Hand-over after the visit to the switchboard builder

They need a straight, one-bolt crimp lug to end 95 mm² stranded copper cable on busbars, breakers and earth bars. Their present supply is irregular. They would take 200,000 a year, bagged loose.

**Has to fit**
- Conductor 12.6 to 14 mm across. Their crimp dies and GOST 7386-80 fix a round barrel, 19 mm outside and 15 mm bore. Each joint gets two bites 12 mm wide, 3 mm apart.
- M12 stud, hole 13 mm. A plain washer 24 mm across goes on the lug, with a conical spring washer 29 mm across on top. Torque 45 N m.
- Bars are 30 mm wide and the lug may not overhang their sides. Many bars run on under the cable, so no part of the lug may stand below the contact face.
- Room from the stud centre: 15 mm to the wall behind, 75 mm toward the cable.

**Has to do**
- Carry 250 A continuously without running hotter than the cable, which is rated at 90 °C. Survive 13 kA for one second.
- Hold a 5,700 N cable pull, as in IEC 61238-1. It may bend, but not tear or let go.
- Work in damp outdoor cabinets down to -40 °C. Drips at the bolt end should not run into the strands.
- Suit terminations up to 35 kV, which supply the insulation. No edges that cut sleeves or start discharges.

**Mass and money**
- At most 85 g each; they pay freight by weight.
- Works cost under €1.30, finished. Metal will be most of that, so there is little left for operations.

**Our side**
We are a general electrical-hardware maker: machining, moulding, sheet and wire work, die casting, presses, saws, tube forming and finishing. Outside we have foundries, forges, platers and stockholders for bar, strip, tube and profile.

# The design

**What the cable asks of the metal**

The cable carries 250 A in 95 mm², or 2.6 A/mm². If the lug is to run no hotter, its metal should offer at least as good a path. The dies and the bore already fix a ring 19 mm outside and 15 mm inside, so the wall is 2 mm and the section is π/4 × (19² − 15²) = 107 mm². In copper that gives 2.3 A/mm². Aluminium has about 60% of copper's conductivity, so the same ring would act like 65 mm² of copper. Brass is worse still. I take copper ETP in the soft state, because the barrel has to flow round the strands when it is crimped.

I weighed three ways to get a barrel and a flat palm in one piece of copper. A drilled 19 mm bar is simple, but the conductor only needs about 36 mm of depth. The other 49 mm would be solid: 284 mm² × 49 mm × 0.0089 g/mm³ = 124 g, against a limit of 85 g for the whole lug. Milling the surplus away means paying for copper and turning it into chips. Rolled strip has the right mass, but leaves a seam that the crimp would open unless it is brazed, and the cost aim leaves no room for that. The third way is seamless tube, 19 × 2, pressed shut at one end. The barrel is then bought at its finished diameter and the palm is made from the same wall. I choose the tube.

**Getting from round to flat**

Pressed flat, the tube becomes two walls lying face to face, 4 mm thick. I take its width from the girth, on the safe side: half the mean circumference plus one wall, π × 17/2 + 2 = 28.7 mm. That fits the 30 mm bar with 0.65 mm to spare on each side.

I could coin the palm thinner, which would bed the two layers together harder. It would also take another heavy stroke and spread the palm toward the edge of the bar. The cost aim decides this: the palm stays two whole walls thick.

Next is the height of the palm. Pressed on the tube's centreline, it would take a cable pull almost straight, but the barrel would hang 7.5 mm below the contact face and foul any bar that runs on under the cable. With the underside level from mouth to tip the bare lug would fit, but the sleeve would have no gap under the barrel. It would prop up the palm and spoil the contact.

So the die sets the barrel 3 mm above the contact face. Take a heavy adhesive-lined sleeve that shrinks freely to an 8 mm bore with a 4 mm wall. Its section is π × 12 × 4 = 151 mm², which makes it 2.3 mm thick round a 19 mm barrel and leaves 0.7 mm of air. The price is an offset of 10.5 mm between the cable's axis and the middle of the palm.

The top wall has to drop 15 + 3 = 18 mm. Over a 16 mm ramp its path would be √(16² + 18²) = 24.1 mm, 51% longer than the run, which is more than I trust annealed copper to stretch if the ends don't slip. I make the ramp 1.2 diameters, 22.8 mm. The path is then 29.0 mm, or 27% longer. The slope is straight, at 38°, so the die stays plain. The underside comes down its 3 mm over the same run. The shoulder has a 5 mm radius and the crease 3 mm, and the crease runs straight across with the wall left whole. Square to the slope, the top wall measures about 1.6 mm at its thinnest.

Inside, the bore closes with the ramp and the walls meet 0.5 mm short of the crease. This wedge stops the conductor and turns drips away from the strands. For the same reason I leave out a sight hole, so the fitter has to strip to length, about 34 to 36 mm by conductor size, and can't see the strands arrive.

**Setting out from the stud**

I measure everything from the bolt centre. The tip is 13 mm behind it, inside the 15 mm wall even with 0.5 mm of stud play. It is cropped to a 32 mm radius.

Toward the cable, the crease is 16 mm from the bolt centre. Its radius uses 1.0 mm, which leaves 15.0 mm of flat. The 24 mm washer reaches 12 mm, or 13 mm with all the play in stud and washer taken up, so it always lies flat on that side. The 29 mm conical washer sits above it. If a fitter forgets the plain one, the conical washer still clears the crease by 0.5 mm when centred.

From the crease come 22.8 mm of ramp and then the barrel. Two bites and their gap need 27 mm. I allow 0.5 mm each for cutting and pressing, and 1 mm for placing each bite, which makes 30 mm. The shoulder starts 1.7 mm before the barrel ends, and the entry bevel takes 1 mm at the mouth. A 29.2 mm barrel would leave 26.5 mm between them, so the outer bite would start over the bevel even when placed exactly. I make the barrel 33.2 mm, which leaves 30.5 mm and brings the mouth to 72 mm from the bolt.

That bevel is 1 mm at 45° inside the mouth. It opens the 15 mm bore to 17 mm to gather the strands, and leaves a 0.7 mm land so the end isn't a knife edge.

**Pull and clamp**

Beside the hole I count only the tube's own metal: 107 − 13 × 4 = 55 mm². The 5,700 N pull gives 104 MPa there. Toward the tip, two shear paths of 6.5 × 4 mm carry 110 MPa. I estimate the pressed copper at 260 MPa in tension and roughly 150 MPa in shear, so neither should tear.

Bending is different. 5,700 N × 10.5 mm is 60 N m, while the palm, even if its two layers act as one, yields right through at about 28.7 × 4²/4 × 200 MPa = 23 N m. It will bend until the cable pulls in line. The customer allows that, and it is why I want a rounded, uncut crease at the bend.

At 45 N m the bolt clamps with about 45/(0.2 × 0.012) = 19 kN. Under the plain washer, outside the rounded rim of the hole, that is 65 MPa, about a third of the 200 MPa taken above for yield, so the torque shouldn't crush the palm. The conical washer is there to keep the load on as the copper settles. But its rim stands 2.5 mm outside the plain washer, so the spring it has left must be worked out before release.

**Making 200,000**

Annealed tube comes in at one diameter. The tube machine cuts it, presses the end flat, 3 mm below the barrel's underside, and pierces both layers in one stroke. The blank is 0.5 mm over length at the centre of the tip for cropping. The first batch must show that the top layer doesn't draw back further than that; if it does, the blank grows. It must also show that the top wall of the ramp hasn't cracked where it stretches.

The punch enters from above, so the larger roll-over, 0.6 mm, is on the washer side and the contact face loses only 0.3 mm round the hole. The burr comes out on the contact face and has to go completely. After cropping and countersinking the mouth, the lugs are tumbled in bulk, which breaks the edges by about 0.3 mm.

Last comes barrel-plated tin, about 8 µm, against damp. A trace of bismuth keeps the tin from crumbling in long cold. The closed bore must be rinsed well and dried hot.

Apart from the plating, tube is the only metal to buy, and there is nothing to assemble. The lugs are bagged loose. Whether the tube machine and the plater can turn out 200,000 a year isn't worked out yet. On site the fitter slides on a sleeve, strips and brushes the conductor, pushes it home, turns the palm to its terminal, crimps, shrinks the sleeve and bolts down. Over a bar that runs on, the sleeve has to end on the round barrel, because the gap under the ramp closes toward the palm.

**Against the hand-over note**

- Dies, bore and hole: met, at 19, 15 and 13 mm.
- Two crimp bites: met for length. 30.5 mm is round outside and clear of the bevel, against 27 mm for the bites and 3 mm allowed for cutting, pressing and placing the die. The grip is to be tested.
- Washers: met with the plain washer in place. Centred, it reaches 12 mm, against 12.7 mm of flat at the tip, the nearest edge; full play puts it 0.3 mm over the rounding there. The conical washer alone overhangs the tip by 1.5 mm, and full play would put it on the crease radius.
- Bar width and underside: met by the lug, 28.7 mm wide with nothing below the contact face. Full stud play leaves 0.15 mm at one side, so it has to be set square on the bar. Where the bar runs on, the 3 mm gap under the barrel takes the 2.3 mm sleeve reckoned above. The customer hasn't named a sleeve, so its shrunk thickness has to be asked for and the fit tested; one thicker than 3 mm would still prop up the palm.
- Room: met, 13 mm behind the stud against 15 mm, and 72 mm in front, or 72.5 mm with stud play, against 75 mm. The overall 85 mm is 10 mm longer than the standard's nominal 75 mm, the price of the long ramp and of room to place the bites. A buyer who needs the standard's length can't use this lug.
- 250 A: the barrel and palm run below the cable's current density. Beside the hole all the current would make 4.5 A/mm², but about half has already left into the bar. Joint temperature is to be tested.
- 13 kA for one second: I estimate that the cable climbs about 145 °C, to near 235 °C. The barrel heats (95/107)² = 0.79 times as much, to about 205 °C, and the metal beside the hole no more if half the current has left by there. Tin melts at 232 °C, so the coat at the mouth, against the hottest strands, may melt. How hot it gets has to be worked out and tested; if the tin runs, the mouth needs a coat that melts higher, such as nickel.
- 5,700 N: to be tested. The sums cover tension and shear at the hole, but not the stretch where the palm bends, nor the crimp's grip.
- Damp, cold and drips: to be tested. The pressed seam sheds drips but is no true seal, and the cable entry relies on the sleeve.
- 35 kV: edges are rounded or broken; to be tested inside the termination.
- Mass: met, 78 g against 85 g.
- Cost: not shown to be under €1.30; tube, work and plating have to be priced. Stock tube, a plain die, no coining and no milling serve it.

One weakness comes with a single bolt: only friction keeps the lug from turning. The customer has to be asked what sideways pull the cable puts on it, to set against that friction.

design.py (build123d, millimetres) builds the pieces and their assembly, and ends with product, the parts list, where each made piece names the folder of its shop programs. Its other words: bodies: what moves as one, the first standing still; order: each copy with the way it comes from, and how far; yearly: how many are made in a year; spec: the ratings, loads, sizes and flows of such a product; tools: tool points with their payload.

FILE: design.py
import math

from build123d import *


LENGTH = 85

# Barrel
TUBE_D = 19  # fills the crimp die of this size
WALL = 2
BORE_D = TUBE_D - 2 * WALL  # GOST 7386-80 bore for a stranded 95 mm2 conductor
LIFT = 3  # from the contact face up to the barrel, for the shrunk sleeve
AXIS_Z = LIFT + TUBE_D / 2
ENTRY_BEVEL = 1
MOUTH_BREAK = 0.3

# Palm: the tube pressed shut
PALM_T = 2 * WALL
PALM_W = math.pi * (TUBE_D - WALL) / 2 + WALL
FOLD_R = 0.7
SEAM = 0.04  # the two layers touch; drawn as a hairline
CROP = 0.5  # cut off the pressed end
TIP_R = 32
TIP_CENTRE = LENGTH - TIP_R
HOLE_D = 13  # M12 stud, ISO 273 fine
HOLE_X = LENGTH - 13
PALM_X = HOLE_X - 16  # a DIN 6796 conical washer, 29 across, lies clear of the crease
ROLL_OVER = 0.6  # where the punch enters the hole
EDGE_R = 0.3  # tumbled

# Ramp
RAMP_L = 1.2 * TUBE_D
RAMP_ANGLE = math.atan((BORE_D + LIFT) / RAMP_L)  # of the top wall
BARREL_L = PALM_X - RAMP_L  # takes two 12 mm crimps, 3 apart
SHOULDER_R = 5
CREASE_R = 3
SPREAD = 2  # degrees of the round that spread into each flat of the ramp
POCKET_X = PALM_X - 0.5  # the walls meet here and close the bore


def flattened(d, x, width, height, r):
    """A round of diameter d that spreads, from the barrel's end to x, into a flat with corners r."""
    def section(at, share):
        """The outline at x = at, that share of the way from round to flat."""
        def between(a, b):
            return a + share * (b - a)
        with BuildSketch(Plane.YZ.offset(at)) as outline:
            with Locations((0, between(AXIS_Z, WALL))):
                RectangleRounded(between(d, width), between(d, height), between(d / 2, r))
        return outline.sketch

    run = x - BARREL_L
    shoulder, crease = (radius * math.tan(RAMP_ANGLE / 2) for radius in (SHOULDER_R, CREASE_R))
    barrel_end = Plane.YZ.shift_origin((0, 0, AXIS_Z)).offset(BARREL_L - shoulder)
    marks = [side + way * SPREAD / 2 for side in range(0, 360, 90) for way in (-1, 1)]
    round_end = Face(Wire([Edge.make_circle(d / 2, barrel_end, a, b) for a, b in zip(marks, marks[1:] + marks[:1])]))
    ramp_top, ramp_foot = section(BARREL_L + shoulder, shoulder / run), section(x - crease, 1 - crease / run)
    flat_end = section(x + crease, 1)
    with BuildPart() as body:
        # Barrel, shoulder, ramp, crease, palm
        extrude(round_end, BARREL_L - shoulder, dir=(-1, 0, 0))
        loft([round_end, section(BARREL_L, shoulder / run / 4), ramp_top])
        loft([ramp_top, ramp_foot], ruled=True)
        loft([ramp_foot, section(x, 1 - crease / run / 4), flat_end])
        extrude(flat_end, LENGTH + CROP - x - crease, dir=(1, 0, 0))
    return body.part


def make_lug():
    with BuildPart() as lug:
        add(flattened(TUBE_D, PALM_X, PALM_W, PALM_T, FOLD_R))
        # Cropped tip
        with BuildSketch():
            with Locations((LENGTH, 0)):
                Rectangle(TIP_R, TIP_R)
            with Locations((TIP_CENTRE, 0)):
                Circle(TIP_R, mode=Mode.SUBTRACT)
        extrude(amount=PALM_T, mode=Mode.SUBTRACT)
        fillet(lug.faces().sort_by(Axis.X)[-1].edges(), EDGE_R)
        # Pierced bolt hole
        with Locations((HOLE_X, 0, PALM_T)):
            Hole(HOLE_D / 2)
        under, over = lug.edges(Select.LAST).filter_by(GeomType.CIRCLE).sort_by(Axis.Z)
        fillet(over, ROLL_OVER)
        fillet(under, EDGE_R)
        # Bore, pocket and seam
        add(flattened(BORE_D, POCKET_X, PALM_W - 2 * WALL, SEAM, SEAM / 4), mode=Mode.SUBTRACT)
        # Mouth
        chamfer(lug.faces().sort_by(Axis.X)[0].inner_wires()[0].edges(), ENTRY_BEVEL)
        chamfer(lug.faces().sort_by(Axis.X)[0].outer_wire().edges(), MOUTH_BREAK)
    return lug.part


if __name__ == "__main__":
    assembly = Compound(children=[
        Location((0, 0, 0)) * make_lug(),  # Lug-1
    ])

product = {
    "name": "Tinned copper tubular crimp lug, 95 mm2, M12",
    "yearly": 200000,
    "pieces": {"Lug": {"folder": "lug", "material": "copper ETP", "finish": "tin"}},  # soft M1 tube, plated with tin-bismuth
    "bodies": {"lug": ["Lug-1"]},
    "order": [{"put": ["Lug-1"]}],
    "spec": {
        "size": [LENGTH, PALM_W, LIFT + TUBE_D],
        "grams": 78,
        "mates": [["Lug-1", "lug M12"]],
        "swap": {"pull": [0, 0, 1], "grip": "Lug-1", "live": False, "tools": True},
        "volts": 35000,  # inside a termination that insulates it
        "amps": 250,
        "hz": 50,
        "ka": 13,  # for one second
        "watts_lost": 2,
        "loads": [{"on": "Lug-1", "newtons": 5700, "way": [-1, 0, 0], "at": [BARREL_L / 2, 0, AXIS_Z]}],
    },
}
